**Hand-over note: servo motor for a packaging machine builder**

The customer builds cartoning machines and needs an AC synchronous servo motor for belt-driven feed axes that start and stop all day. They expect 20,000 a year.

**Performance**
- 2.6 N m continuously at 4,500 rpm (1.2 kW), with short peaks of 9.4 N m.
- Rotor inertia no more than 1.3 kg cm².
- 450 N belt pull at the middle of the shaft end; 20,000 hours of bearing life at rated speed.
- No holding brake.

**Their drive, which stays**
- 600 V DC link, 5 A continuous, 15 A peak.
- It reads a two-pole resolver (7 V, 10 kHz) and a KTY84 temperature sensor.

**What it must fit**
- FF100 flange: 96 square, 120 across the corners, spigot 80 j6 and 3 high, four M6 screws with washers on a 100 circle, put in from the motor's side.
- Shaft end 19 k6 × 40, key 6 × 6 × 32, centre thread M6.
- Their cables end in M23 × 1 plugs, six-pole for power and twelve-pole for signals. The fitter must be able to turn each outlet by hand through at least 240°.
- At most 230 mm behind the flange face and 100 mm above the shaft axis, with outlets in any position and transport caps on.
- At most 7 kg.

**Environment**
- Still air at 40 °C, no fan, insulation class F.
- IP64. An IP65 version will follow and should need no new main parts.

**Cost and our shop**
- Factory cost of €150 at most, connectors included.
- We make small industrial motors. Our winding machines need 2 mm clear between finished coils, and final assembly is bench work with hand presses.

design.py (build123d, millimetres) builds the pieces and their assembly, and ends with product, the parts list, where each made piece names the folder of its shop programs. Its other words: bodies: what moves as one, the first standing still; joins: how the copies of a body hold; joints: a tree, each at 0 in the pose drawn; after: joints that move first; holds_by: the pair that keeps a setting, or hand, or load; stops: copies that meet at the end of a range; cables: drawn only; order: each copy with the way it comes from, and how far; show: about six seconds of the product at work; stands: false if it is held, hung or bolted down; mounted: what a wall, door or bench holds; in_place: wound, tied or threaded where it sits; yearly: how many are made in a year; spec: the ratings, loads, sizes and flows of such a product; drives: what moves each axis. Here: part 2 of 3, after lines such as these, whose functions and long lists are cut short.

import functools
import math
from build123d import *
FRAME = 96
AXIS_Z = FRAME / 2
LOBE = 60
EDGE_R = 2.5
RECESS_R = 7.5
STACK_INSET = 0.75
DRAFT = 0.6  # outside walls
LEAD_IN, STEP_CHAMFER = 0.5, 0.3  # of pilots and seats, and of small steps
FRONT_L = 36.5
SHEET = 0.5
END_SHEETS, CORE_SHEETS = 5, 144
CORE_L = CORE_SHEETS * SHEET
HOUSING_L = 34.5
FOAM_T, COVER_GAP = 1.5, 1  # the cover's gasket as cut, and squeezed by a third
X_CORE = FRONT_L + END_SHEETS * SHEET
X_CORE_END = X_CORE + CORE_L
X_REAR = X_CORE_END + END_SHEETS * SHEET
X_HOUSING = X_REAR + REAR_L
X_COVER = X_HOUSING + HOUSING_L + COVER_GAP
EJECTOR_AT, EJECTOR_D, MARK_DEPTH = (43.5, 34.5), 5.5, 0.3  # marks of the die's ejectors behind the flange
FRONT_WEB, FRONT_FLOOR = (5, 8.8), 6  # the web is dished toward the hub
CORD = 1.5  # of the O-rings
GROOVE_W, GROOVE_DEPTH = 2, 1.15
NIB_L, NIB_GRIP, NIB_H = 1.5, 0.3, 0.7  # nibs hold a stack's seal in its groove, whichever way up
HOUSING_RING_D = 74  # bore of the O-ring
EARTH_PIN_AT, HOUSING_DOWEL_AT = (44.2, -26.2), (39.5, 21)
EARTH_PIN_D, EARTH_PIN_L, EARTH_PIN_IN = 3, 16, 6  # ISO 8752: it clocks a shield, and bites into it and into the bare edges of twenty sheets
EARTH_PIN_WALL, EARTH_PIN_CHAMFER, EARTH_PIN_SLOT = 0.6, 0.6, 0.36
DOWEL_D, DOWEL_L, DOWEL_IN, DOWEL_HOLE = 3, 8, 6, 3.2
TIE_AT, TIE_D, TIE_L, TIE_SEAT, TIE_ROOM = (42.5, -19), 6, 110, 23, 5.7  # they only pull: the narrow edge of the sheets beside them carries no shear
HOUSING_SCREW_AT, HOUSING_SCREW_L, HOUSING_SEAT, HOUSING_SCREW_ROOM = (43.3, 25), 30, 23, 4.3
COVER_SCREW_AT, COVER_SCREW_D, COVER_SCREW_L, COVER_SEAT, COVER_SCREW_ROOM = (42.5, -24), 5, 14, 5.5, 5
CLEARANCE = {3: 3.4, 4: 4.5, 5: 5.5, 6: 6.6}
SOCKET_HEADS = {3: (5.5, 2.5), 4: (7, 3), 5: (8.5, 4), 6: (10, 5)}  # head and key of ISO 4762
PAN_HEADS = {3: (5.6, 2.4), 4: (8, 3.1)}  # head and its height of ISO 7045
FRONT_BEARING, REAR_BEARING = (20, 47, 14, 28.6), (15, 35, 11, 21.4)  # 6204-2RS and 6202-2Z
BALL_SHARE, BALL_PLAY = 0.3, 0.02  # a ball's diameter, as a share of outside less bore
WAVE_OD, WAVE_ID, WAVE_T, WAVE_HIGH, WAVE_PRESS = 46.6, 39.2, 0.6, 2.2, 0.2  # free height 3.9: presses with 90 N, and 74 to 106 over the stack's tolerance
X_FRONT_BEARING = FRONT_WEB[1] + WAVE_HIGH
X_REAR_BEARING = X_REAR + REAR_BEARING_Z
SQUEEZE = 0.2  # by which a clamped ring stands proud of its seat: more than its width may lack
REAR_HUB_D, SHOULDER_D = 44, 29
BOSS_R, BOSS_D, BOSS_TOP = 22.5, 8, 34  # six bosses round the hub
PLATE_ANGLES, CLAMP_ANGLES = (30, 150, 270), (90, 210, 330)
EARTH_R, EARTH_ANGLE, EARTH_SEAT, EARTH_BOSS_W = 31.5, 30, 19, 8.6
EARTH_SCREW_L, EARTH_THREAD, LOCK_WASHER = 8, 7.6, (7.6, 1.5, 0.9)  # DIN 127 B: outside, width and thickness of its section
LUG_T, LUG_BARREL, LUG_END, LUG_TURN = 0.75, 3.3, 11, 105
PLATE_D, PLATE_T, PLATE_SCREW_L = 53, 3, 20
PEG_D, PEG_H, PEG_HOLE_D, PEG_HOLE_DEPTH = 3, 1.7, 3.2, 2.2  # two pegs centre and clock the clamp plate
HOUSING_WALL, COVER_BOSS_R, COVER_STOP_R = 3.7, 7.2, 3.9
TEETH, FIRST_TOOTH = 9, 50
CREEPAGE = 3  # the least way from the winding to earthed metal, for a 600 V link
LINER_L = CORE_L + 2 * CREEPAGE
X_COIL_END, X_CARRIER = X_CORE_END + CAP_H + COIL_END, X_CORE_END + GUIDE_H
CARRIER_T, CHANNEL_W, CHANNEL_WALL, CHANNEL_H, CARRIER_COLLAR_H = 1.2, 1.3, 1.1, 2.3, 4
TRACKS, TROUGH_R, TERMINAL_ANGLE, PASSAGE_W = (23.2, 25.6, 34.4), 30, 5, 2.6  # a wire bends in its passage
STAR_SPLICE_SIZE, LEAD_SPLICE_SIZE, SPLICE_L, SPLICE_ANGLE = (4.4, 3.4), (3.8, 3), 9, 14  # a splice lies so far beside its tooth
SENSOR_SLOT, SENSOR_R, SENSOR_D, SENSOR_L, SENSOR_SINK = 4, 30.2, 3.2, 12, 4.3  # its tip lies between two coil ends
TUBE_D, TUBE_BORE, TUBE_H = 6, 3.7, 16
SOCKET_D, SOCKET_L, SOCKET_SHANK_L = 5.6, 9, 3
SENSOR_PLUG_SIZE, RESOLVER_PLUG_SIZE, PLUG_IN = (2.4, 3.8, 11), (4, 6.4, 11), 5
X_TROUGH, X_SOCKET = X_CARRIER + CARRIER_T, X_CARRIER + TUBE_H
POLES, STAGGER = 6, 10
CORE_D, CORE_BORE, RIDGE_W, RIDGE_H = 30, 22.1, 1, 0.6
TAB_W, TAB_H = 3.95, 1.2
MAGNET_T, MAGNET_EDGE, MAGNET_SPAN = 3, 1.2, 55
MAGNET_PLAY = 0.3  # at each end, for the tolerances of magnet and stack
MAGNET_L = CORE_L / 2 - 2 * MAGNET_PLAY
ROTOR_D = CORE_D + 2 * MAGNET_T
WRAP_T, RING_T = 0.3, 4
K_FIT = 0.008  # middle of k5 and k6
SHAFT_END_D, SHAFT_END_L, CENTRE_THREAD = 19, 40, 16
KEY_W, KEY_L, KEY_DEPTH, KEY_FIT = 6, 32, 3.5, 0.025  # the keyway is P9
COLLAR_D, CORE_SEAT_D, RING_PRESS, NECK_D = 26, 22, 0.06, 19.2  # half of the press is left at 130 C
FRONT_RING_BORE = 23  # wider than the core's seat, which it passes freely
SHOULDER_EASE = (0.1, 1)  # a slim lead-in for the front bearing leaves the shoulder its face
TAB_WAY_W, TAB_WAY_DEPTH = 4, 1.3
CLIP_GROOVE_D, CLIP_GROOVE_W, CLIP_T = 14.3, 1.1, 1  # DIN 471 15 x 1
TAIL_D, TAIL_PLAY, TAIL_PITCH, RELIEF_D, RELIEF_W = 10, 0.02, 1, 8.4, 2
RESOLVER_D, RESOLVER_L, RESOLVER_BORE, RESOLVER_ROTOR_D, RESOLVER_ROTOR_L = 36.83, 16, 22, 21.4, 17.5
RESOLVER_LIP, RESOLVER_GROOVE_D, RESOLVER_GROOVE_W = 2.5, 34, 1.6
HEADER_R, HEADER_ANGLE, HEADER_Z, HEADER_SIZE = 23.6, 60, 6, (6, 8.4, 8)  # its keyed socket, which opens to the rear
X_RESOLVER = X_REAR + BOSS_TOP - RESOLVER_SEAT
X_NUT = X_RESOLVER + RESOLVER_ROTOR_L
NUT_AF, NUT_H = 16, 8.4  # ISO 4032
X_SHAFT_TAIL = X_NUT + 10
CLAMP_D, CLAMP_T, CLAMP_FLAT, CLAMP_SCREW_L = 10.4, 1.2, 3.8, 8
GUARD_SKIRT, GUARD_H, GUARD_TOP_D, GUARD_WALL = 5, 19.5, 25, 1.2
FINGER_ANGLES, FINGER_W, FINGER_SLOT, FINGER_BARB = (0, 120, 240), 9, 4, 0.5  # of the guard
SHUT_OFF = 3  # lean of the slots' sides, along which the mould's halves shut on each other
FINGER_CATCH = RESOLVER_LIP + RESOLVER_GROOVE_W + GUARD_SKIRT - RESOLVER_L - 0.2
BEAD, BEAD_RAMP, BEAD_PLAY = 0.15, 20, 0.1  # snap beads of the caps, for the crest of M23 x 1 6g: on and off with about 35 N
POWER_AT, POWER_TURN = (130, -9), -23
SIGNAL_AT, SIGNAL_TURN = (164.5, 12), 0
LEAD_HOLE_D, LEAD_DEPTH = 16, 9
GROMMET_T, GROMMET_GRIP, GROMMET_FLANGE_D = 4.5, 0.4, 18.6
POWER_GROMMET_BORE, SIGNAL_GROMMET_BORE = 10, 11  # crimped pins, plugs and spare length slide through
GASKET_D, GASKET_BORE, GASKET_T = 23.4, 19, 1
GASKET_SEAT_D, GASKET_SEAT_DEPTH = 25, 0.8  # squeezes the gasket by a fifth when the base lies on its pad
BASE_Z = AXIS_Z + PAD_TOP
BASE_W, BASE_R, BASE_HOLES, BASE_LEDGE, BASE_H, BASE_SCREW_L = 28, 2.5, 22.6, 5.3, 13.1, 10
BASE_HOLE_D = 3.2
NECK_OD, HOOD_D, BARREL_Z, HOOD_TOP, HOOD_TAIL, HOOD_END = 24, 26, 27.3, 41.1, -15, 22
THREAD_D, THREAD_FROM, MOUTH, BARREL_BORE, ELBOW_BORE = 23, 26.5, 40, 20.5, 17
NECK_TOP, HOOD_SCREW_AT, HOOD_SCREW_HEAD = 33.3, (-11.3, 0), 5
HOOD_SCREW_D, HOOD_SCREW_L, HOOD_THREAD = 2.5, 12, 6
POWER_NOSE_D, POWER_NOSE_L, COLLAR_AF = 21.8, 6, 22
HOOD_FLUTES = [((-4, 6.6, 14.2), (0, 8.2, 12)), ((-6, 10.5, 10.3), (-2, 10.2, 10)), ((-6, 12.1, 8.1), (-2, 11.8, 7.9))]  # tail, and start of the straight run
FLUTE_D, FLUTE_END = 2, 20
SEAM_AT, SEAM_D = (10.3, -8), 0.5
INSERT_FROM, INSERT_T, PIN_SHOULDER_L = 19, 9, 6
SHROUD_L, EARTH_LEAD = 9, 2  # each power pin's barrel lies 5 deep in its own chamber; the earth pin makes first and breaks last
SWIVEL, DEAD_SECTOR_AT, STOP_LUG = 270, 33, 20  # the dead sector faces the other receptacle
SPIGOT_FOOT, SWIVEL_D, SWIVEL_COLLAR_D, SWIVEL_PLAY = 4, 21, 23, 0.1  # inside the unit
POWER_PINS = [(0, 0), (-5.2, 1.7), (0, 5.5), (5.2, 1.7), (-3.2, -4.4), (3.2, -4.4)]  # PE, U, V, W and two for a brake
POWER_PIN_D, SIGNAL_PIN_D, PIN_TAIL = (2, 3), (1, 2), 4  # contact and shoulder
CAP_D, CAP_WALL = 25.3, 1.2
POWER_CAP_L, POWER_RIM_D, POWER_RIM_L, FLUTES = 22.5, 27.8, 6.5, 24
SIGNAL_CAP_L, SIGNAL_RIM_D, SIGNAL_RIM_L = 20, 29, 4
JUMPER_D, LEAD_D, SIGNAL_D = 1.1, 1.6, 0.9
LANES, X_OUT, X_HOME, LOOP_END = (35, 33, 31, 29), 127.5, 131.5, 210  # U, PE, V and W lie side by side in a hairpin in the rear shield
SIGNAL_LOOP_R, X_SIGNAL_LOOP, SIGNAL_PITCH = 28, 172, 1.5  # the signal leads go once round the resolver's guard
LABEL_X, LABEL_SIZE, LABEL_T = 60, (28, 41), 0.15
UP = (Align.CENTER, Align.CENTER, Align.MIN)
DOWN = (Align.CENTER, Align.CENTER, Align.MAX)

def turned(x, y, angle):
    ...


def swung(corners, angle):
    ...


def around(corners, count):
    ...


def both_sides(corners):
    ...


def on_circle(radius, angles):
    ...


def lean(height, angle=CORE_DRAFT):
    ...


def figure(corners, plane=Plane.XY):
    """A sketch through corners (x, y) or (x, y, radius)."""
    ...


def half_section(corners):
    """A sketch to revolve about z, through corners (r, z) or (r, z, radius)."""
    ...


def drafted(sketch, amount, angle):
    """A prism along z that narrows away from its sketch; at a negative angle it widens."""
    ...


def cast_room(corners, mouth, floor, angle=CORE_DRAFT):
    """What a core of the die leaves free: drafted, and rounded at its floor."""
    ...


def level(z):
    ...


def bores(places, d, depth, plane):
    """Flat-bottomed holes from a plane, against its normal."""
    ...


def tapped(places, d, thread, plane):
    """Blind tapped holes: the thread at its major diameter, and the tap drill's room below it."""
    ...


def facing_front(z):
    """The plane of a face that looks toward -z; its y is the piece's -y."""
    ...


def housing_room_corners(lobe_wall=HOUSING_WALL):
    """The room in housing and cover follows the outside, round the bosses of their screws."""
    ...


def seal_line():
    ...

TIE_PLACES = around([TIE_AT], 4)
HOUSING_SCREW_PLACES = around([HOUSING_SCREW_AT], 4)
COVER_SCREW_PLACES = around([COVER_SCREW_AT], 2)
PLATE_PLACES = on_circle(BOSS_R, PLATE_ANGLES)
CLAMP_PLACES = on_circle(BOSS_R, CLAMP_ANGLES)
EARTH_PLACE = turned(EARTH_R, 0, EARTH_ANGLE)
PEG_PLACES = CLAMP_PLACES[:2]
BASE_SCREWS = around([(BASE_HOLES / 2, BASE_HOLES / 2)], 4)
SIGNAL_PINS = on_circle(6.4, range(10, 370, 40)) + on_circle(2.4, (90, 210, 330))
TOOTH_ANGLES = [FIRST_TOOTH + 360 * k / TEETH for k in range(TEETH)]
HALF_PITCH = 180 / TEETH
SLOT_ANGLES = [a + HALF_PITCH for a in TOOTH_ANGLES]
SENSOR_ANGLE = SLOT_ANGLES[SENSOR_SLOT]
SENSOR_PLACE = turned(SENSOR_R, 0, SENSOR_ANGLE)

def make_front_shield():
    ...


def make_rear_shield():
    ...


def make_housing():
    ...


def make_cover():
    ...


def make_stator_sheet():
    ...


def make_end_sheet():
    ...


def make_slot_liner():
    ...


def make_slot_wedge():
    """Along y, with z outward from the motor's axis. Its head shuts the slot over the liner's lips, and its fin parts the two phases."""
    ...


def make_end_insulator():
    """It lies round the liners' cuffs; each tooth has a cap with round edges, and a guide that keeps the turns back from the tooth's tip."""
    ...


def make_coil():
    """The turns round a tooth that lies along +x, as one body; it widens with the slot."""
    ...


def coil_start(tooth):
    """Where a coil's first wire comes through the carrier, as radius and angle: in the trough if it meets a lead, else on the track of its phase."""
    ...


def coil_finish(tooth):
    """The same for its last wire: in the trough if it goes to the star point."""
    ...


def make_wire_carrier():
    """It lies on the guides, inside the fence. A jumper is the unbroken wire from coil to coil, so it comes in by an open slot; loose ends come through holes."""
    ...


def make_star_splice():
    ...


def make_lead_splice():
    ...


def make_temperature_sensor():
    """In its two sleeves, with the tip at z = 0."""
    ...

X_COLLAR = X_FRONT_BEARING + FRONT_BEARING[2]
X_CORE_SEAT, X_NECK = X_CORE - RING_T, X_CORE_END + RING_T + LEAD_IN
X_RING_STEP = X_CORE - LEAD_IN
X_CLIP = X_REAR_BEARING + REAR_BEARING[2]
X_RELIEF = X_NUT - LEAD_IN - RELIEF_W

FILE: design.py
# Diameter, from, to
SHAFT_STEPS = [
    (SHAFT_END_D + K_FIT, -SHAFT_END_L, 0), (FRONT_BEARING[0] + K_FIT, 0, X_COLLAR), (COLLAR_D, X_COLLAR, X_CORE_SEAT),
    (FRONT_RING_BORE + RING_PRESS, X_CORE_SEAT, X_RING_STEP), (CORE_SEAT_D + RING_PRESS, X_RING_STEP, X_NECK),
    (NECK_D, X_NECK, X_REAR_BEARING), (REAR_BEARING[0] + K_FIT, X_REAR_BEARING, X_RESOLVER), (TAIL_D - TAIL_PLAY, X_RESOLVER, X_RELIEF + RELIEF_W), (TAIL_D, X_RELIEF + RELIEF_W, X_SHAFT_TAIL)]


def make_shaft():
    with BuildPart() as shaft:
        for d, start, end in SHAFT_STEPS:
            with Locations((0, 0, start)):
                Cylinder(d / 2, end - start, align=UP)
        with Locations((0, 0, X_RING_STEP)):
            Cone((FRONT_RING_BORE + RING_PRESS) / 2, (CORE_SEAT_D + RING_PRESS) / 2, LEAD_IN, align=UP)  # leads the front ring onto its seat
        for d, start, width in ((CLIP_GROOVE_D, X_CLIP, CLIP_GROOVE_W), (RELIEF_D, X_RELIEF, RELIEF_W)):
            revolve(half_section([(d / 2, start), (d, start), (d, start + width), (d / 2, start + width)]), Axis.Z, mode=Mode.SUBTRACT)
        for x, size in ((-SHAFT_END_L, 2 * LEAD_IN), (X_NECK, LEAD_IN), (X_RESOLVER, STEP_CHAMFER), (X_SHAFT_TAIL, TAIL_PITCH)):
            chamfer(shaft.edges().filter_by(GeomType.CIRCLE).filter_by_position(Axis.Z, x - 0.01, x + 0.01).sort_by(SortBy.RADIUS)[-1], size)
        seat, (ease, run) = SHAFT_STEPS[1][0] / 2, SHOULDER_EASE
        revolve(half_section([(seat - ease, 0), (seat + ease, 0), (seat + ease, 2 * run)]), Axis.Z, mode=Mode.SUBTRACT)
        add(tapped([(0, 0)], 6, CENTRE_THREAD, facing_front(-SHAFT_END_L)), mode=Mode.SUBTRACT)
        # Keyways of the output key and of the rotor sheets' tabs
        with BuildSketch(Plane((0, SHAFT_END_D / 2 - KEY_DEPTH, -SHAFT_END_L / 2), (0, 0, 1), (0, 1, 0))):
            SlotOverall(KEY_L, KEY_W - KEY_FIT)
        extrude(amount=KEY_W, mode=Mode.SUBTRACT)
        with BuildSketch(Plane((0, CORE_SEAT_D / 2 - TAB_WAY_DEPTH, (X_CORE + X_NECK) / 2), (0, 0, 1), (0, 1, 0))):
            SlotCenterToCenter(X_NECK - X_CORE + 1, TAB_WAY_W)
        extrude(amount=TAB_WAY_W, mode=Mode.SUBTRACT)
    return shaft.part


# The tab points along +y, half the stagger off a pole: turned over, the sheet serves the second row
POLE_ANGLES = [90 + STAGGER / 2 + 360 * k / POLES for k in range(POLES)]


def make_rotor_sheet():
    with BuildPart() as sheet:
        with BuildSketch():
            Circle(CORE_D / 2)
            with PolarLocations(CORE_D / 2, POLES, POLE_ANGLES[0] + 180 / POLES):
                Rectangle(2 * RIDGE_H, RIDGE_W)  # ridges that place the magnets
            Circle(CORE_BORE / 2, mode=Mode.SUBTRACT)
            with Locations((0, CORE_SEAT_D / 2)):
                Rectangle(TAB_W, 2 * TAB_H)
        extrude(amount=SHEET)
    return sheet.part


def make_magnet():
    inner, edge = CORE_D / 2, CORE_D / 2 + MAGNET_EDGE
    with BuildPart() as magnet:
        with BuildSketch():
            with BuildLine():
                seat = ThreePointArc(*on_circle(inner, (-MAGNET_SPAN / 2, 0, MAGNET_SPAN / 2)))
                crown = ThreePointArc(turned(edge, 0, -MAGNET_SPAN / 2), (inner + MAGNET_T, 0), turned(edge, 0, MAGNET_SPAN / 2))
                Line(seat @ 0, crown @ 0)
                Line(seat @ 1, crown @ 1)
            make_face()
        extrude(amount=MAGNET_L)
    return magnet.part


def tube(outside, bore, length):
    with BuildPart() as ring:
        with BuildSketch():
            Circle(outside / 2)
            Circle(bore / 2, mode=Mode.SUBTRACT)
        extrude(amount=length)
    return ring.part


def balance_ring(bore):
    with BuildPart() as ring:
        add(tube(ROTOR_D, bore, RING_T))
        chamfer(ring.edges().filter_by(GeomType.CIRCLE), STEP_CHAMFER)
    return ring.part


def make_balance_ring():
    return balance_ring(CORE_SEAT_D)


def make_front_balance_ring():
    return balance_ring(FRONT_RING_BORE)


def make_rotor_wrap():
    return tube(ROTOR_D + 2 * WRAP_T, ROTOR_D, CORE_L + RING_T)


def make_clamp_plate():
    with BuildPart() as plate:
        add(tube(PLATE_D, SHOULDER_D, PLATE_T))
        with Locations(*PLATE_PLACES):
            Hole(3 / 2)  # M3
        # Half-sheared pegs
        add(bores(PEG_PLACES, PEG_D, PEG_H, level(PLATE_T + PEG_H)))
        add(bores(PEG_PLACES, PEG_D, PEG_H, level(PEG_H)), mode=Mode.SUBTRACT)
    return plate.part


# ---------------------------------------------------------------- resolver


HEADER = Rot(0, 0, HEADER_ANGLE) * Pos(HEADER_R, 0, HEADER_Z)


def make_resolver_stator():
    r, floor, groove = RESOLVER_D / 2, RESOLVER_GROOVE_D / 2, RESOLVER_LIP + RESOLVER_GROOVE_W
    with BuildPart() as stator:
        add(tube(RESOLVER_D, RESOLVER_BORE, RESOLVER_L))
        chamfer(stator.edges().filter_by(GeomType.CIRCLE).group_by(SortBy.RADIUS)[-1], STEP_CHAMFER)
        revolve(half_section([(floor, RESOLVER_LIP), (r, RESOLVER_LIP), (r, groove), (floor, groove)]), Axis.Z, mode=Mode.SUBTRACT)
        # The socket stands on a short arm, outside the guard
        with Locations(HEADER):
            Box(*HEADER_SIZE, align=UP)
            Box(HEADER_R - r + 2, HEADER_SIZE[1], 3, align=(Align.MAX, Align.CENTER, Align.MIN))
        with Locations(HEADER * Pos(0, 0, HEADER_SIZE[2] - PLUG_IN)):
            add(make_resolver_plug(), mode=Mode.SUBTRACT)
    return stator.part


def make_resolver_rotor():
    with BuildPart() as rotor:
        add(tube(REAR_BEARING[0], TAIL_D, RESOLVER_ROTOR_L))
        with Locations((0, 0, 1)):
            add(tube(RESOLVER_ROTOR_D, TAIL_D, RESOLVER_L - 2))
    return rotor.part


def make_resolver_clamp():
    """Turned with its flat to the resolver, it lets the resolver pass."""
    with BuildPart() as clamp:
        with BuildSketch() as outline:
            Circle(CLAMP_D / 2)
            with Locations((CLAMP_FLAT, 0)):
                Rectangle(CLAMP_D, CLAMP_D, align=(Align.MIN, Align.CENTER), mode=Mode.SUBTRACT)
            fillet(outline.vertices(), 1)
            Circle(CLEARANCE[3] / 2, mode=Mode.SUBTRACT)
        extrude(amount=CLAMP_T)
    return clamp.part


def finger_slots():
    """Over each barb the guard is open, so that the mould needs no slide; the slots widen away from the barbs."""
    inner, top = RESOLVER_D / 2 - FINGER_BARB - 0.1, GUARD_SKIRT + 3
    with BuildPart() as slots:
        for angle in FINGER_ANGLES:
            add(drafted(figure(swung(both_sides([(inner, -FINGER_SLOT / 2), (inner + 6, -FINGER_SLOT / 2)]), angle), level(FINGER_CATCH)), top - FINGER_CATCH, -SHUT_OFF))
    return slots.part


def make_resolver_guard():
    """It stands on the resolver's end; three fingers reach between the clamps and snap into the same groove."""
    bore, top, barb, tip = RESOLVER_D / 2 + BEAD_PLAY, GUARD_TOP_D / 2, RESOLVER_D / 2 - FINGER_BARB, FINGER_CATCH - 1.3
    window = [(top, FINGER_W / 2), (2 * top, FINGER_W / 2), turned(3 * top, 0, 60), *swung([(2 * top, -FINGER_W / 2), (top, -FINGER_W / 2)], 120)]
    with BuildPart() as guard:
        revolve(half_section([
            (bore + 0.15, tip), (bore + GUARD_WALL + 0.05, tip), (bore + GUARD_WALL + 0.15, 0), (bore + GUARD_WALL, GUARD_SKIRT + GUARD_WALL, 1), (bore - 1, GUARD_SKIRT + GUARD_WALL), (top, GUARD_H, 2),
            (0, GUARD_H), (0, GUARD_H - GUARD_WALL), (top - 0.7, GUARD_H - GUARD_WALL, 0.8), (bore - 1 - GUARD_WALL, GUARD_SKIRT), (bore, GUARD_SKIRT)]), Axis.Z)
        for angle in FINGER_ANGLES:
            add(cast_room(swung(window, angle), tip - 0.1, 0), mode=Mode.SUBTRACT)
            side = Plane((0, 0, 0), (*turned(1, 0, angle), 0), (*turned(0, -1, angle), 0))
            extrude(figure([(barb, FINGER_CATCH), (barb, FINGER_CATCH - 0.3), (bore + 0.15, tip), (bore + 0.6, tip), (bore + 0.6, FINGER_CATCH)], side), FINGER_SLOT / 2 - 0.15, both=True)
        add(finger_slots(), mode=Mode.SUBTRACT)
    return guard.part


# ---------------------------------------------------------------- receptacles


def sector(inner, outer, middle, span, z):
    with BuildSketch(level(z)) as sketch:
        with BuildLine():
            angles = (middle - span / 2, middle, middle + span / 2)
            near, far = ThreePointArc(*on_circle(inner, angles)), ThreePointArc(*on_circle(outer, angles))
            Line(near @ 0, far @ 0)
            Line(near @ 1, far @ 1)
        make_face()
    return sketch.sketch


def swivel_section(play):
    neck, collar = SWIVEL_D / 2 + play, SWIVEL_COLLAR_D / 2 + play
    return half_section([(0, SPIGOT_FOOT), (collar, SPIGOT_FOOT), (collar, SPIGOT_FOOT + 2 + play), (neck, SPIGOT_FOOT + 2 + play), (neck, BASE_H + 1), (0, BASE_H + 1)])


def make_receptacle_base():
    collar = NECK_OD / 2 + 0.6
    with BuildPart() as base:
        with BuildSketch():
            RectangleRounded(BASE_W, BASE_W, BASE_R)
        extrude(amount=BASE_H)
        revolve(half_section([(0, 0), (20, 0), (20, BASE_LEDGE - 0.5), (collar + 0.8, BASE_H - 1.6), (collar, BASE_H - 1.6), (collar, BASE_H), (0, BASE_H)]), Axis.Z, mode=Mode.INTERSECT)
        with BuildSketch(level(BASE_LEDGE)):
            with PolarLocations(math.hypot(*BASE_SCREWS[0]) + 4, 4, 45):
                SlotCenterToCenter(8, 6.1)  # room for the screws' heads
        extrude(amount=BASE_H, mode=Mode.SUBTRACT)
        add(bores(BASE_SCREWS, BASE_HOLE_D, BASE_LEDGE, level(BASE_LEDGE)), mode=Mode.SUBTRACT)
        Cylinder(ELBOW_BORE / 2, BASE_H, align=UP, mode=Mode.SUBTRACT)
        revolve(swivel_section(SWIVEL_PLAY / 2), Axis.Z, mode=Mode.SUBTRACT)
        # Track of the elbow's stop lug
        extrude(sector(9, 11, DEAD_SECTOR_AT + 180, SWIVEL + STOP_LUG, SPIGOT_FOOT), 2, dir=(0, 0, -1), mode=Mode.SUBTRACT)
    return base.part


def along_barrel(x):
    return Plane((x, 0, BARREL_Z), (0, 1, 0), (1, 0, 0))


def above_mitre():
    """Seen from the side: what belongs to the hood, and not to the neck."""
    return figure([(HOOD_TAIL - 1, NECK_TOP), (-8, NECK_TOP, 2), (0, NECK_TOP - 11, 20), (11, BASE_H + 0.6), (MOUTH, BASE_H + 0.6), (MOUTH, HOOD_TOP + 1), (HOOD_TAIL - 1, HOOD_TOP + 1)], Plane.XZ)


def lead_way():
    with BuildPart() as way:
        Cylinder(ELBOW_BORE / 2, BARREL_Z + 7, align=UP)
        add(bores([(0, 0)], ELBOW_BORE - 0.4, MOUTH + 3, along_barrel(MOUTH)))
    return way.part


def make_receptacle_neck():
    """The part that turns in the base; the barrel points along +x."""
    with BuildPart() as neck:
        with BuildSketch(level(BASE_H + 0.2)):
            Circle(NECK_OD / 2)
            with Locations((HOOD_TAIL + 5.6, 0)):
                RectangleRounded(10, 7.4, 2.5)  # the boss of the hood's screw
        extrude(amount=BARREL_Z)
        extrude(above_mitre(), HOOD_D, both=True, mode=Mode.SUBTRACT)
        revolve(swivel_section(0), Axis.Z)
        extrude(sector(9.1, 10.9, 0, STOP_LUG, SPIGOT_FOOT), 1.8, dir=(0, 0, -1))
        Cylinder(ELBOW_BORE / 2, HOOD_TOP, align=UP, mode=Mode.SUBTRACT)
        add(bores([HOOD_SCREW_AT], HOOD_SCREW_D, HOOD_THREAD, level(NECK_TOP)), mode=Mode.SUBTRACT)
    return neck.part


def hood_flute(tail, start, side):
    points = [(x, side * y, BARREL_Z + z) for x, y, z in (tail, start, (FLUTE_END, *start[1:]))]
    with BuildPart() as flute:
        with BuildLine() as path:
            FilletPolyline(points, radius=3 * FLUTE_D)
        with BuildSketch(Plane(points[0], z_dir=Vector(points[1]) - Vector(points[0]))):
            Circle(FLUTE_D / 2)
        sweep(path=path.wire())
    return flute.part


@functools.cache
def receptacle_hood():
    """It lies on the neck's mitre, and one screw at its tail holds it."""
    hood, top, barrel, groove = HOOD_D / 2, HOOD_TOP - BARREL_Z, THREAD_D / 2, THREAD_D / 2 - 0.7
    with BuildPart() as shell:
        extrude(figure([(-hood, -hood, hood - 0.01), (hood, -hood, hood - 0.01), (hood, 6.5, 12), (5.5, top, 1.5), (-5.5, top, 1.5), (-hood, 6.5, 12)], along_barrel(HOOD_TAIL)), HOOD_END - HOOD_TAIL, dir=(1, 0, 0))
        chamfer(shell.edges().group_by(Axis.X)[-1], 0.6)
        extrude(figure([(HOOD_TAIL + 0.1, -6.5, 4), (-6.5, -hood - 0.4, 12), (MOUTH, -hood - 0.4), (MOUTH, hood + 0.4), (-6.5, hood + 0.4, 12), (HOOD_TAIL + 0.1, 6.5, 4)]), HOOD_TOP + 1, mode=Mode.INTERSECT)
        extrude(above_mitre(), HOOD_D, both=True, mode=Mode.INTERSECT)
        # Grip flutes on the shoulders; a seam and a latch on each cheek
        for side in (1, -1):
            for tail, start in HOOD_FLUTES:
                add(hood_flute(tail, start, side), mode=Mode.SUBTRACT)
            add(bores([(side * SEAM_AT[0], SEAM_AT[1])], SEAM_D, HOOD_END, along_barrel(HOOD_END)), mode=Mode.SUBTRACT)
        with BuildSketch(Plane((10, 0, BARREL_Z - 2.5), (1, 0, 0), (0, -1, 0))):
            RectangleRounded(6, 10, 1.2)
        extrude(amount=hood + 0.5, both=True)
        # Barrel: a collar with two flats, the groove for the plug's seal, and M23 x 1 with the three flats of a quick lock
        profile = [(HOOD_END - 1, 0), (MOUTH, 0), (MOUTH, barrel - 0.5), (MOUTH - 0.5, barrel), (THREAD_FROM, barrel), (THREAD_FROM, groove), (THREAD_FROM - 2, groove), (THREAD_FROM - 2, barrel), (HOOD_END - 1, barrel)]
        revolve(figure([(x, BARREL_Z + r) for x, r in profile], Plane.XZ), Axis((0, 0, BARREL_Z), (1, 0, 0)))
        with BuildSketch(along_barrel(HOOD_END)):
            with PolarLocations(COLLAR_AF / 2 + 1, 2):
                Rectangle(2, 10)
        extrude(amount=THREAD_FROM - HOOD_END - 1, mode=Mode.SUBTRACT)
        with BuildSketch(along_barrel(THREAD_FROM + 1)):
            with PolarLocations(barrel + 0.6, 3, 30):
                Rectangle(2, 10)
        extrude(amount=MOUTH, mode=Mode.SUBTRACT)
        add(lead_way(), mode=Mode.SUBTRACT)
        add(bores([(0, 0)], BARREL_BORE, MOUTH - INSERT_FROM, along_barrel(MOUTH)), mode=Mode.SUBTRACT)
        with Locations((*HOOD_SCREW_AT, HOOD_TOP)):
            CounterSinkHole(HOOD_SCREW_D / 2 + 0.1, HOOD_SCREW_HEAD / 2, counter_sink_angle=90)
    return shell.part


def make_signal_hood():
    return receptacle_hood()


def make_power_hood():
    """Its thread stops short of the mouth."""
    with BuildPart() as hood:
        add(receptacle_hood())
        with BuildSketch(along_barrel(MOUTH - POWER_NOSE_L)):
            Circle(THREAD_D)
            Circle(POWER_NOSE_D / 2, mode=Mode.SUBTRACT)
        extrude(amount=POWER_NOSE_L, mode=Mode.SUBTRACT)
    return hood.part


def make_hood_screw():
    with BuildPart() as screw:
        Cone(HOOD_SCREW_D / 2, HOOD_SCREW_HEAD / 2, (HOOD_SCREW_HEAD - HOOD_SCREW_D) / 2, align=DOWN)
        add(shank(HOOD_SCREW_D, HOOD_SCREW_L))
        with BuildSketch():
            RegularPolygon(1.3, 3)
            RegularPolygon(1.3, 3, rotation=60)
        extrude(amount=-1, mode=Mode.SUBTRACT)
    return screw.part


def insert(pins, sizes, collar, shroud=0, leading=0):
    """The pins' barrels stop on z = 0, that of the first pin so much further ahead; the shroud reaches back over them."""
    contact, shoulder = sizes
    with BuildPart() as body:
        Cylinder(BARREL_BORE / 2, INSERT_T, align=UP)
        add(tube(BARREL_BORE, BARREL_BORE - 2, collar))
        with Locations((0, 1 - BARREL_BORE / 2, 0)):
            Box(2, 1.8, collar, align=UP)  # polarising key
        if shroud:
            Cylinder(ELBOW_BORE / 2 - 0.3, shroud, align=DOWN)
        for k, place in enumerate(pins):
            for d, end in ((contact, INSERT_T), (shoulder, PIN_SHOULDER_L + leading * (k == 0)), (shoulder + 0.4, leading * (k == 0))):
                add(bores([place], d, 2 * INSERT_T, level(end)), mode=Mode.SUBTRACT)
    return body.part


def make_power_insert():
    return insert(POWER_PINS, POWER_PIN_D, MOUTH - INSERT_FROM - 0.5, SHROUD_L, EARTH_LEAD)


def make_signal_insert():
    return insert(SIGNAL_PINS, SIGNAL_PIN_D, MOUTH - INSERT_FROM - 3)


def pin(contact, shoulder):
    with BuildPart() as body:
        Cylinder(shoulder / 2, PIN_SHOULDER_L, align=UP)
        Cylinder(shoulder / 2 + 0.15, PIN_TAIL, align=DOWN)  # crimp barrel
        Cylinder(contact / 2, 2 * INSERT_T, align=UP)
        fillet(body.edges().sort_by(Axis.Z)[-1], 0.4 * contact)
    return body.part


def make_power_pin():
    return pin(*POWER_PIN_D)


def make_signal_pin():
    return pin(*SIGNAL_PIN_D)


def cap_cup(length):
    """A cap's cup, mouth at z = 0; its bead snaps into the barrel's groove."""
    bore, bead, groove = THREAD_D / 2 + BEAD_PLAY, THREAD_D / 2 - BEAD, THREAD_FROM - HOOD_END
    crest, ramp = groove - lean(BEAD, 90 - BEAD_RAMP), lean(bore + 0.18 - bead, 90 - BEAD_RAMP)
    return half_section([(bore + 0.2, 0), (CAP_D / 2, 0), (CAP_D / 2 + 0.3, length), (0, length), (0, length - CAP_WALL), (bore - 0.05, length - CAP_WALL, 0.4),
                         (bore + 0.18, crest + ramp), (bead, crest), (bead, crest - 0.4), (bore + 0.18, crest - 0.4 - ramp)])


def make_power_cap():
    with BuildPart() as cap:
        revolve(cap_cup(POWER_CAP_L), Axis.Z)
        with BuildSketch(level(POWER_CAP_L - POWER_RIM_L), mode=Mode.PRIVATE) as rim:
            Circle(POWER_RIM_D / 2)
            with PolarLocations(POWER_RIM_D / 2 + 0.8, FLUTES, 180 / FLUTES):
                Circle(1.3, mode=Mode.SUBTRACT)
        add(drafted(rim.sketch, POWER_RIM_L, 1) - bores([(0, 0)], CAP_D, POWER_RIM_L, level(POWER_CAP_L)))
    return cap.part


def make_signal_cap():
    rim, root = SIGNAL_RIM_D / 2, SIGNAL_CAP_L - SIGNAL_RIM_L
    with BuildPart() as cap:
        revolve(cap_cup(SIGNAL_CAP_L), Axis.Z)
        revolve(half_section([(CAP_D / 2, root), (rim, root), (rim - 0.1, SIGNAL_CAP_L, 0.4), (CAP_D / 2, SIGNAL_CAP_L)]), Axis.Z)
        for outside in (21, 14):
            with BuildSketch(level(SIGNAL_CAP_L)):
                Circle(outside / 2)
                Circle(outside / 2 - 1.2, mode=Mode.SUBTRACT)
            extrude(amount=-MARK_DEPTH, mode=Mode.SUBTRACT)  # rings in the end face
    return cap.part


# ---------------------------------------------------------------- flat pieces


def make_receptacle_gasket():
    return tube(GASKET_D, GASKET_BORE, GASKET_T)


def cover_gasket_corners():
    """The outline of the housing's rear face, which steps round the heads of the housing screws and round the cover's stops."""
    inset, head, stop = 0.5, HOUSING_SCREW_ROOM - 0.4, COVER_STOP_R + 0.2
    side, lobe, (x, y), (u, v) = FRAME / 2 - inset, LOBE / 2 - inset, HOUSING_SCREW_AT, COVER_SCREW_AT
    rest = [(side, y - head, 0.5), (x - head, y - head, head - 1.5), (x - head, lobe, 0.5), (lobe, lobe, RECESS_R + inset)]
    return around([(u - stop, -lobe, 0.5), (u - stop, v + stop, stop - 1.5), (side, v + stop, 0.5), *rest, *swung([(side, -lobe, EDGE_R - inset), *rest], 90)], 2)


def make_cover_gasket():
    with BuildPart() as gasket:
        with BuildSketch():
            add(figure(cover_gasket_corners()))
            add(figure(housing_room_corners()), mode=Mode.SUBTRACT)
        extrude(amount=FOAM_T)
    return gasket.part


def make_label():
    with BuildPart() as label:
        with BuildSketch():
            RectangleRounded(*LABEL_SIZE, 1)
        extrude(amount=LABEL_T)
    return label.part


# ---------------------------------------------------------------- standard parts


def shank(d, length):
    with BuildPart() as body:
        Cylinder(d / 2, length, align=DOWN)
        chamfer(body.edges().sort_by(Axis.Z)[0], 0.12 * d)
    return body.part


def socket_screw(d, length):
    head, key = SOCKET_HEADS[d]
    with BuildPart() as screw:
        Cylinder(head / 2, d, align=UP)
        chamfer(screw.edges().sort_by(Axis.Z)[-1], 0.1 * d)
        with BuildSketch(level(d)):
            RegularPolygon(key / 2, 6, major_radius=False)
        extrude(amount=-0.55 * d, mode=Mode.SUBTRACT)
        add(shank(d, length))
    return screw.part


def pan_screw(d, length):
    head, high = PAN_HEADS[d]
    with BuildPart() as screw:
        Cylinder(head / 2, high, align=UP)
        fillet(screw.edges().sort_by(Axis.Z)[-1], 0.55 * high)
        with BuildSketch(level(high)):
            Rectangle(0.9 * d, 0.2 * d)
            Rectangle(0.2 * d, 0.9 * d)
        extrude(amount=-0.6 * high, mode=Mode.SUBTRACT)
        add(shank(d, length))
    return screw.part


def make_resolver_nut():
    with BuildPart() as nut:
        with BuildSketch():
            RegularPolygon(NUT_AF / 2, 6, major_radius=False)
            Circle(TAIL_D / 2, mode=Mode.SUBTRACT)
        extrude(amount=NUT_H)
        revolve(half_section([(0, 0), (7.9, 0), (9.6, 1), (9.6, NUT_H - 1), (7.9, NUT_H), (0, NUT_H)]), Axis.Z, mode=Mode.INTERSECT)
    return nut.part

def ball_track(bearing, play=0):
    """The room in which the balls run."""
    bore, outside, width, _ = bearing
    with BuildPart() as track:
        with Locations((0, 0, width / 2)):
            Torus((bore + outside) / 4, BALL_SHARE * (outside - bore) / 2 + play)
    return track.part


def inner_ring(bearing):
    bore, _, width, shoulder = bearing
    with BuildPart() as ring:
        add(tube(shoulder, bore, width))
        add(ball_track(bearing, BALL_PLAY), mode=Mode.SUBTRACT)
    return ring.part


def outer_ring(bearing):
    """With its balls and seals."""
    _, outside, width, shoulder = bearing
    with BuildPart() as ring:
        add(tube(outside, shoulder + 0.6, width))
        add(ball_track(bearing))
        chamfer(ring.edges().filter_by(GeomType.CIRCLE).group_by(SortBy.RADIUS)[-1], 0.3)
    return ring.part


def make_housing_ring():
    with BuildPart() as ring:
        Torus((HOUSING_RING_D + CORD) / 2, CORD / 2)
    return ring.part


def make_stack_ring():
    """A round cord, moulded to the shape of its groove, with a nib on each straight run that grips the groove's walls."""
    line = seal_line()
    with BuildPart() as ring:
        with BuildSketch(Plane(line @ 0, z_dir=line % 0)):
            Circle(CORD / 2)
        sweep(path=line)
        with Locations(*[Plane(run @ 0.5, run % 0.5, (0, 0, 1)) for run in line.edges().filter_by(GeomType.LINE) if run.length > 2 * NIB_L]):
            Box(NIB_L, GROOVE_W + NIB_GRIP, NIB_H)
    return ring.part


def make_dowel():
    with BuildPart() as dowel:
        Cylinder(DOWEL_D / 2, DOWEL_L, align=UP)
        chamfer(dowel.edges().filter_by(GeomType.CIRCLE), 0.3)
    return dowel.part


def make_earth_pin():
    """As it sits in its holes."""
    with BuildPart() as pin:
        with Locations((0, 0, -EARTH_PIN_L / 2)):
            Cylinder(EARTH_PIN_D / 2, EARTH_PIN_L)
            chamfer(pin.edges().filter_by(GeomType.CIRCLE), EARTH_PIN_CHAMFER, 0.5 * EARTH_PIN_WALL)
            Cylinder(EARTH_PIN_D / 2 - EARTH_PIN_WALL, EARTH_PIN_L, mode=Mode.SUBTRACT)
        with Locations((0, -EARTH_PIN_D / 2, -EARTH_PIN_L / 2)):
            Box(EARTH_PIN_SLOT, EARTH_PIN_D, EARTH_PIN_L, mode=Mode.SUBTRACT)
    return pin.part


def make_wave_washer():
    wave = (WAVE_HIGH + WAVE_PRESS - WAVE_T) / 2
    rims = [Edge.make_spline([(*turned(d / 2, 0, a), wave + wave * math.cos(math.radians(3 * a))) for a in range(0, 360, 10)], periodic=True) for d in (WAVE_ID, WAVE_OD)]
    with BuildPart() as washer:
        extrude(Face.make_surface_from_curves(*rims), amount=WAVE_T, dir=(0, 0, 1))
    return washer.part


def make_key():
    with BuildPart() as key:
        with BuildSketch():
            SlotOverall(KEY_L, KEY_W)
        extrude(amount=KEY_W)
        chamfer(key.edges().group_by(Axis.Z)[0] + key.edges().group_by(Axis.Z)[-1], 0.3)
    return key.part


def make_circlip():
    inner, back, lug, lug_w, gap, eye = CLIP_GROOVE_D / 2, 2.2, 3.6, 3.4, 3.3, 1.7
    across = (gap + lug_w) / 2
    with BuildPart() as ring:
        with BuildSketch() as flat:
            with Locations((0, 0.2 * back)):
                Circle(inner + 0.8 * back)
            with Locations((-across, -0.6 * inner), (across, -0.6 * inner)):
                Rectangle(lug_w, inner + lug, align=(Align.CENTER, Align.MAX))
            Circle(inner + lug, mode=Mode.INTERSECT)
            Circle(inner, mode=Mode.SUBTRACT)
            Rectangle(gap, inner + 2 * lug, align=(Align.CENTER, Align.MAX), mode=Mode.SUBTRACT)
            fillet(flat.vertices(), 0.15 * back)
            down = math.sqrt((inner + lug - eye) ** 2 - across**2)
            with Locations((-across, -down), (across, -down)):
                Circle(eye / 2, mode=Mode.SUBTRACT)
        extrude(amount=CLIP_T)
    return ring.part


def make_earth_terminal():
    with BuildPart() as terminal:
        with BuildSketch():
            Circle(4)
            Rectangle(7, 0.85 * LUG_BARREL, align=(Align.MIN, Align.CENTER))
            Circle(4.3 / 2, mode=Mode.SUBTRACT)
        extrude(amount=LUG_T)
        with BuildSketch(Plane.YZ.offset(LUG_END)):
            with Locations((0, LUG_BARREL / 2)):
                Circle(LUG_BARREL / 2)
                Circle(LUG_BARREL / 2 - LUG_T, mode=Mode.SUBTRACT)
        extrude(amount=-4.8)
    return terminal.part


def make_lock_washer():
    """As it lies under the tightened screw."""
    outside, width, thickness = LOCK_WASHER
    with BuildPart() as washer:
        add(tube(outside, outside - 2 * width, thickness))
        with Locations((outside / 2, 0, thickness / 2)):
            Box(outside / 2, 0.3, 4 * thickness, rotation=(30, 0, 0), mode=Mode.SUBTRACT)
    return washer.part


def grommet(bore):
    """It keeps the leads off the hole's edges as the elbow turns; the receptacle's base holds its flange down."""
    with BuildPart() as plug:
        Cylinder((LEAD_HOLE_D + GROMMET_GRIP) / 2, GROMMET_T, align=DOWN)
        chamfer(plug.edges().sort_by(Axis.Z)[0], LEAD_IN)
        Cylinder(GROMMET_FLANGE_D / 2, GASKET_SEAT_DEPTH, align=DOWN)
        Hole(bore / 2)
    return plug.part


def make_power_grommet():
    return grommet(POWER_GROMMET_BORE)


def make_signal_grommet():
    return grommet(SIGNAL_GROMMET_BORE)


def plug(size):
    """Two cut corners let it in one way only."""
    x, y, length = size[0] / 2, size[1] / 2, size[2]
    with BuildPart() as body:
        extrude(figure(both_sides([(-x, -y), (x / 3, -y), (x, 2 * x / 3 - y)])), length, dir=(0, 0, 1))
        chamfer(body.edges().group_by(Axis.Z)[0], STEP_CHAMFER)
    return body.part


def make_sensor_plug():
    return plug(SENSOR_PLUG_SIZE)


def make_resolver_plug():
    return plug(RESOLVER_PLUG_SIZE)


def make_sensor_socket():
    """It stands on the carrier's tube, and its nose finds the hole in the rear shield's web."""
    with BuildPart() as socket:
        Cylinder(SOCKET_D / 2, SOCKET_L, align=UP)
        chamfer(socket.edges().sort_by(Axis.Z)[-1], STEP_CHAMFER)
        Cone(TUBE_BORE / 2 - lean(SOCKET_SHANK_L, DRAFT), TUBE_BORE / 2, SOCKET_SHANK_L, align=DOWN)
        with Locations((0, 0, SOCKET_L - PLUG_IN)):
            add(make_sensor_plug(), mode=Mode.SUBTRACT)
    return socket.part


# ---------------------------------------------------------------- places


def at(x, place=(0, 0), turn=0):
    """On the motor's axis at x, or at a place across it, with the piece's z pointing to the rear."""
    return Plane((x, place[0], AXIS_Z + place[1]), (0, 1, 0), (1, 0, 0)).location * Rot(0, 0, turn)


def reversed_at(x, place=(0, 0), turn=0):
    """The same, turned over about the upright."""
    return at(x, place, turn) * Rot(0, 180, 0)


def on_pad(place, turn=0):
    return Location((*place, BASE_Z), (0, 0, turn))


POWER, SIGNAL = on_pad(POWER_AT, POWER_TURN), on_pad(SIGNAL_AT, SIGNAL_TURN)
EARTH_LUG = at(X_REAR + EARTH_SEAT, EARTH_PLACE, EARTH_ANGLE + LUG_TURN) * Rot(180, 0, 0)
RING_SINK = GROOVE_DEPTH - CORD / 2
LEAD_SPLICE_ANGLES, STAR_SPLICE_ANGLE = [a + SPLICE_ANGLE for a in TOOTH_ANGLES[:3]], TOOTH_ANGLES[-3] - SPLICE_ANGLE
SENSOR_PLUG = at(X_SOCKET + SOCKET_L - PLUG_IN, SENSOR_PLACE, SENSOR_ANGLE)
RESOLVER_PLUG = at(X_RESOLVER) * HEADER * Pos(0, 0, HEADER_SIZE[2] - PLUG_IN)


def in_barrel(elbow, x, place=(0, 0)):
    return elbow * along_barrel(x).location * Pos(*place)


if __name__ == "__main__":
    stator_sheet, end_sheet, rotor_sheet = make_stator_sheet(), make_end_sheet(), make_rotor_sheet()
    liner, insulator, coil, magnet = make_slot_liner(), make_end_insulator(), make_coil(), make_magnet()
    wedge, lead_splice = make_slot_wedge(), make_lead_splice()
    base, neck, hood_screw = make_receptacle_base(), make_receptacle_neck(), make_hood_screw()
    base_gasket, power_pin, signal_pin = make_receptacle_gasket(), make_power_pin(), make_signal_pin()
    stack_ring, earth_pin, clamp = make_stack_ring(), make_earth_pin(), make_resolver_clamp()
    tie_screw, housing_screw, cover_screw = socket_screw(TIE_D, TIE_L), socket_screw(4, HOUSING_SCREW_L), socket_screw(COVER_SCREW_D, COVER_SCREW_L)
    plate_screw, clamp_screw, base_screw = socket_screw(3, PLATE_SCREW_L), socket_screw(3, CLAMP_SCREW_L), pan_screw(3, BASE_SCREW_L)
    x_clamp = X_REAR + BOSS_TOP + SQUEEZE
    assembly = Compound(children=[
        at(0) * make_front_shield(),  # Front shield-1
        at(X_REAR) * make_rear_shield(),  # Rear shield-1
        at(X_HOUSING) * make_housing(),  # Housing-1
        at(X_COVER) * make_cover(),  # Cover-1
        at(X_HOUSING + HOUSING_L) * make_cover_gasket(),  # Cover gasket-1
        *[at(x + k * SHEET) * end_sheet for x in (FRONT_L, X_CORE_END) for k in range(END_SHEETS)],  # End sheet
        *[at(X_CORE + k * SHEET) * stator_sheet for k in range(CORE_SHEETS)],  # Stator sheet
        *[at(X_CORE + (CORE_L - LINER_L) / 2, turn=a) * liner for a in SLOT_ANGLES],  # Slot liner
        reversed_at(X_CORE) * insulator,  # End insulator-1
        at(X_CORE_END) * insulator,  # End insulator-2
        *[at(X_CORE + CORE_L / 2, turn=a) * coil for a in TOOTH_ANGLES],  # Coil
        *[at(X_CORE + CORE_L / 2, turn=a - 90) * Rot(-90, 0, 0) * wedge for a in SLOT_ANGLES],  # Slot wedge
        at(X_CARRIER) * make_wire_carrier(),  # Wire carrier-1
        *[at(X_TROUGH, turn=a) * Pos(TROUGH_R, 0) * lead_splice for a in LEAD_SPLICE_ANGLES],  # Lead splice
        at(X_TROUGH, turn=STAR_SPLICE_ANGLE) * Pos(TROUGH_R, 0) * make_star_splice(),  # Star splice-1
        at(X_COIL_END - SENSOR_SINK, SENSOR_PLACE) * make_temperature_sensor(),  # Temperature sensor-1
        Location((LABEL_X, 0, FRAME - STACK_INSET)) * make_label(),  # Label-1
        at(0) * make_shaft(),  # Shaft-1
        Location((-SHAFT_END_L / 2, 0, AXIS_Z + SHAFT_END_D / 2 - KEY_DEPTH)) * make_key(),  # Key-1
        *[at(X_CORE + k * SHEET) * rotor_sheet for k in range(CORE_SHEETS // 2)],  # Rotor sheet
        *[reversed_at(X_CORE + (k + 1) * SHEET) * rotor_sheet for k in range(CORE_SHEETS // 2, CORE_SHEETS)],  # Rotor sheet
        *[at(X_CORE + row * CORE_L / 2 + MAGNET_PLAY, turn=a - row * STAGGER) * magnet for row in (0, 1) for a in POLE_ANGLES],  # Magnet
        at(X_CORE_SEAT) * make_front_balance_ring(),  # Front balance ring-1
        at(X_CORE_END) * make_balance_ring(),  # Balance ring-1
        at(X_CORE - RING_T / 2) * make_rotor_wrap(),  # Rotor wrap-1
        at(X_FRONT_BEARING) * inner_ring(FRONT_BEARING),  # Front bearing inner ring-1
        at(X_FRONT_BEARING) * outer_ring(FRONT_BEARING),  # Front bearing outer ring-1
        at(FRONT_WEB[1]) * make_wave_washer(),  # Wave washer-1
        at(X_REAR_BEARING) * inner_ring(REAR_BEARING),  # Rear bearing inner ring-1
        at(X_REAR_BEARING) * outer_ring(REAR_BEARING),  # Rear bearing outer ring-1
        at(X_CLIP) * make_circlip(),  # Circlip-1
        at(X_REAR_BEARING - PLATE_T) * make_clamp_plate(),  # Clamp plate-1
        *[at(X_REAR + BOSS_TOP, p) * plate_screw for p in PLATE_PLACES],  # Plate screw
        at(X_RESOLVER) * make_resolver_rotor(),  # Resolver rotor-1
        at(X_RESOLVER) * make_resolver_stator(),  # Resolver stator-1
        at(X_NUT) * make_resolver_nut(),  # Resolver nut-1
        *[at(x_clamp, p, a) * clamp for p, a in zip(CLAMP_PLACES, CLAMP_ANGLES)],  # Resolver clamp
        *[at(x_clamp + CLAMP_T, p) * clamp_screw for p in CLAMP_PLACES],  # Clamp screw
        at(X_RESOLVER + RESOLVER_L - GUARD_SKIRT) * make_resolver_guard(),  # Resolver guard-1
        *[at(x) * stack_ring for x in (FRONT_L - RING_SINK, X_REAR + RING_SINK)],  # Stack O-ring
        at(X_HOUSING - RING_SINK) * make_housing_ring(),  # Housing O-ring-1
        *[at(x, EARTH_PIN_AT) * earth_pin for x in (FRONT_L - EARTH_PIN_IN + EARTH_PIN_L, X_REAR + EARTH_PIN_IN)],  # Earth pin
        at(X_HOUSING - DOWEL_IN, HOUSING_DOWEL_AT) * make_dowel(),  # Dowel-1
        *[at(X_REAR + TIE_SEAT, p) * tie_screw for p in TIE_PLACES],  # Tie screw
        *[at(X_HOUSING + HOUSING_SEAT, p) * housing_screw for p in HOUSING_SCREW_PLACES],  # Housing screw
        *[at(X_COVER + COVER_SEAT, p) * cover_screw for p in COVER_SCREW_PLACES],  # Cover screw
        EARTH_LUG * make_earth_terminal(),  # Earth terminal-1
        EARTH_LUG * Pos(0, 0, LUG_T) * make_lock_washer(),  # Lock washer-1
        EARTH_LUG * Pos(0, 0, LUG_T + LOCK_WASHER[2]) * pan_screw(4, EARTH_SCREW_L),  # Earth screw-1
        at(X_SOCKET, SENSOR_PLACE, SENSOR_ANGLE) * make_sensor_socket(),  # Sensor socket-1
        SENSOR_PLUG * make_sensor_plug(),  # Sensor plug-1
        RESOLVER_PLUG * make_resolver_plug(),  # Resolver plug-1
        on_pad(POWER_AT) * make_power_grommet(),  # Power grommet-1
        on_pad(SIGNAL_AT) * make_signal_grommet(),  # Signal grommet-1
        *[on_pad(p) * Pos(0, 0, -(GASKET_SEAT_DEPTH + GASKET_T) / 2) * base_gasket for p in (POWER_AT, SIGNAL_AT)],  # Receptacle gasket
        on_pad(POWER_AT) * base,  # Power receptacle base-1
        POWER * neck,  # Power receptacle neck-1
        POWER * make_power_hood(),  # Power receptacle hood-1
        in_barrel(POWER, INSERT_FROM) * make_power_insert(),  # Power insert-1
        *[in_barrel(POWER, INSERT_FROM + EARTH_LEAD * (k == 0), p) * power_pin for k, p in enumerate(POWER_PINS)],  # Power pin
        in_barrel(POWER, HOOD_END) * make_power_cap(),  # Power cap-1
        on_pad(SIGNAL_AT, 180) * base,  # Signal receptacle base-1
        SIGNAL * neck,  # Signal receptacle neck-1
        SIGNAL * make_signal_hood(),  # Signal receptacle hood-1
        in_barrel(SIGNAL, INSERT_FROM) * make_signal_insert(),  # Signal insert-1
        *[in_barrel(SIGNAL, INSERT_FROM, p) * signal_pin for p in SIGNAL_PINS],  # Signal pin
        in_barrel(SIGNAL, HOOD_END) * make_signal_cap(),  # Signal cap-1
        *[elbow * Pos(*HOOD_SCREW_AT, HOOD_TOP) * hood_screw for elbow in (POWER, SIGNAL)],  # Hood screw
        *[on_pad(p) * Pos(*s, BASE_LEDGE) * base_screw for p in (POWER_AT, SIGNAL_AT) for s in BASE_SCREWS],  # Receptacle screw
    ])


# ---------------------------------------------------------------- wiring


def polar(x, r, angle, way):
    """A cable's point on the frame; way: its direction (along the shaft, outward, round)."""
    (y, z), (dy, dz) = turned(r, 0, angle), turned(way[1], way[2], angle)
    return ["frame", [x, y, AXIS_Z + z], [way[0], dy, dz]]


def on_piece(body, place, point, way):
    start = (place * Pos(*point)).position
    return [body, list(start), list((place * Pos(*point) * Pos(*way)).position - start)]


BACK, FORE, ROUND, RETURN, ABOVE = (1, 0, 0), (-1, 0, 0), (0, 0, 1), (0, 0, -1), (0, 0, 1)
PHASE_COLOURS = ("red plastic", "black plastic", "blue plastic")
WIRE_BEND, LEAD_BEND = 3 * JUMPER_D, 3.1 * LEAD_D
X_TRACK = X_REAR_BEARING - PLATE_T - CREEPAGE - JUMPER_D / 2


def on_lane(x, r, start, end):
    """Along a circle, from one angle to the other."""
    count = math.ceil(abs(end - start) / 40)
    return [polar(x, r, start + (end - start) * k / count, ROUND if end > start else RETURN) for k in range(count + 1)]


def from_coil(r, angle, way, heading=1):
    """A wire rises from its coil end and bends to one side in its passage; with heading -1 it comes down there."""
    start = angle - way * math.degrees(PASSAGE_W / 4 / r)
    return [polar(X_TRACK - WIRE_BEND, r, start, (heading, 0, 0)), polar(X_TRACK, r, start + way * math.degrees(WIRE_BEND / r), (0, 0, way * heading))][::heading]


def splice_end(angle, end, way, across=0, x=X_TRACK):
    """An end of the splice that lies at that angle in the trough."""
    r = TROUGH_R + across
    return polar(x, r, angle + end * math.degrees(math.asin(SPLICE_L / 2 / r)), way)


def start_wire(phase):
    """From the first coil of a phase to the splice with its lead."""
    return [*from_coil(*coil_start(phase), 1), splice_end(LEAD_SPLICE_ANGLES[phase], -1, ROUND)]


def jumper(tooth):
    (r, start), (_, end) = coil_finish(tooth), coil_start(tooth + 3)
    return [*from_coil(r, start, 1), *on_lane(X_TRACK, r, start + HALF_PITCH, end - HALF_PITCH), *from_coil(r, end, -1, -1)]


def star_wire(phase):
    """From the last coil of a phase along the trough, past the others' passages."""
    (r, start), across = coil_finish(TEETH - 3 + phase), (0, -CHANNEL_W, CHANNEL_W)[phase]
    run = on_lane(X_TRACK, r + across, start - HALF_PITCH, coil_finish(TEETH - 3)[1]) if phase else []
    return [*from_coil(r, start, -1), *run, splice_end(STAR_SPLICE_ANGLE, 1, RETURN, across)]


def to_pin(body, elbow, spot, pin_at, straight, tail):
    """Up the neck at a spot, round the elbow, and straight on into a pin's crimp barrel."""
    y, z = pin_at[0], BARREL_Z + pin_at[1]
    return [on_piece(body, elbow, (*spot, z - straight + spot[0]), ABOVE), on_piece(body, elbow, (straight, y, z), BACK), on_piece(body, elbow, (tail, y, z), BACK)]


def through_grommet(place, offset):
    return [on_piece("frame", on_pad(place), (*offset, z), ABOVE) for z in (-GROMMET_T, 0)]


def power_run(lane, start, number):
    """The spare length lets the leads be threaded before the shield goes on, and their pins be fitted outside the hood."""
    r, y, pin_at = LANES[lane], LANES[1] - 1 - LANES[lane], POWER_PINS[number]
    turn = math.degrees(math.acos((POWER_AT[1] + y - 1.5 * LEAD_BEND) / r))
    return [*on_lane(X_OUT, r, start, LOOP_END), polar(X_OUT + LEAD_BEND, r, LOOP_END + math.degrees(LEAD_BEND / r), BACK), polar(X_OUT + 2 * LEAD_BEND, r, LOOP_END, RETURN),
            *on_lane(X_HOME, r, PLATE_ANGLES[1] + 10, turn), *through_grommet(POWER_AT, (X_HOME - POWER_AT[0], y)),
            *to_pin("power elbow", POWER, (3 - pin_at[1], 0.9 * pin_at[0]), pin_at, INSERT_FROM - SHROUD_L, INSERT_FROM - PIN_TAIL + EARTH_LEAD * (number == 0))]


def phase_lead(phase):
    lane, angle = (0, 2, 3)[phase], LEAD_SPLICE_ANGLES[phase]
    drift = (LANES[lane] - TROUGH_R) / 5
    return [splice_end(angle, 1, ROUND, x=X_TROUGH + 1.7), polar(X_OUT - 1.2, TROUGH_R + drift, angle + 22, (0.3, 0.3 * drift, 1)), *power_run(lane, angle + 38, phase + 1)]


def earth_lead():
    return [on_piece("frame", EARTH_LUG, (LUG_END, 0, LUG_BARREL / 2), BACK), polar(X_HOME - 2, LANES[1], 90, ROUND), *power_run(1, 130, 0)]


def signal_lead(plug_at, length, angle, layer, row, number):
    """From a plug round the guard to its pin. The bundle has three layers from the inside out, and three rows from front to rear."""
    dr, dx, pin_at = (layer - 1) * SIGNAL_PITCH, (row - 1) * SIGNAL_PITCH, SIGNAL_PINS[number]
    in_plug = (0, SIGNAL_PITCH / 2 - row * SIGNAL_PITCH) if layer == 2 else (dr + SIGNAL_PITCH / 2, -dx)
    return [on_piece("frame", plug_at, (*in_plug, length), ABOVE), *on_lane(X_SIGNAL_LOOP + dx, SIGNAL_LOOP_R + dr, angle, 330), polar(SIGNAL_AT[0] + dx, SIGNAL_LOOP_R + dr, 380, ROUND),
            *through_grommet(SIGNAL_AT, (dx, dr)), *to_pin("signal elbow", SIGNAL, (-0.5 * pin_at[1], 0.7 * pin_at[0]), pin_at, ELBOW_BORE / 2, INSERT_FROM - PIN_TAIL)]


RESOLVER_LEADS = [("red", 0, 0, 3), ("black", 0, 1, 4), ("yellow", 0, 2, 5), ("blue", 1, 0, 2), ("orange", 1, 1, 9), ("white", 1, 2, 7)]  # colour, layer, row, pin
SENSOR_LEADS = [("brown", 2, 0, 0), ("green", 2, 1, 8)]


def sensor_wire(side):
    """Inside the carrier's tube, from the sensor to its socket."""
    return [polar(x, SENSOR_R + side, SENSOR_ANGLE, BACK) for x in (X_COIL_END - SENSOR_SINK + SENSOR_L, X_SOCKET - SOCKET_SHANK_L)]


# Supply and signals; the inverter, with its fuses, overload trip and safe torque-off, stands in a cabinet of its own
#   U, V, W: inverter on a 600 V link, 4.0 A rated, 4.5 A at stall, 15 A peak; power pins, 0.75 mm2 ETFE leads, lead splices, three coils in series, star splice
#   PE: middle power pin, green-yellow lead, ring terminal and lock washer on their own screw in the rear shield; an earth pin carries it into the stack,
#       the interlocks from sheet to sheet, and the second earth pin and the tie screws into the front shield; housing, cover and receptacles lie metal to metal
#   R1, R2: the inverter's resolver input gives 7 V at 10 kHz, 50 mA; S1, S3 (cosine) and S2, S4 (sine) return 3.5 V; six signal pins, resolver plug
#   KTY84: the inverter's temperature input, 2 mA; two signal pins, sensor plug, and the socket that stands on the stator's wire carrier
cables = [
    *[{"d": LEAD_D, "finish": PHASE_COLOURS[k], "through": phase_lead(k)} for k in range(3)],
    *[{"d": JUMPER_D, "finish": PHASE_COLOURS[k], "through": wire(k)} for wire in (start_wire, star_wire) for k in range(3)],
    *[{"d": JUMPER_D, "finish": PHASE_COLOURS[k % 3], "through": jumper(k)} for k in range(TEETH - 3)],
    {"d": LEAD_D, "finish": "#9fbf1e plastic", "through": earth_lead()},
    *[{"d": SIGNAL_D, "finish": f"{colour} plastic", "through": signal_lead(RESOLVER_PLUG, RESOLVER_PLUG_SIZE[2], HEADER_ANGLE + 25, *way)} for colour, *way in RESOLVER_LEADS],
    *[{"d": SIGNAL_D, "finish": f"{colour} plastic", "through": signal_lead(SENSOR_PLUG, SENSOR_PLUG_SIZE[2], SENSOR_ANGLE + 35, *way)} for colour, *way in SENSOR_LEADS],
    *[{"d": SIGNAL_D, "finish": "brown plastic", "through": sensor_wire(side)} for side in (-0.6, 0.6)],
]


# ---------------------------------------------------------------- product


def copies(name, count, first=1):
    return [f"{name}-{k}" for k in range(first, first + count)]


def put(names, way, travel):
    return {"put": [names] if isinstance(names, str) else names, "from": list(way), "travel": travel}


def in_turn(names, way, travel):
    return [put(name, way, travel) for name in names]


def outward(angle):
    return (0, *turned(1, 0, angle))


def chained(names, how):
    return [[b, a, how] for a, b in zip(names, names[1:])]


def made(folder, material, finish, **more):
    return {"folder": folder, "material": material, "finish": finish, **more}


def bought(name, material, finish, grams, **more):
    return {"bought": name, "material": material, "finish": finish, "grams": grams, **more}


def screw(name):
    return {"bought": name, "finish": "zinc steel"}
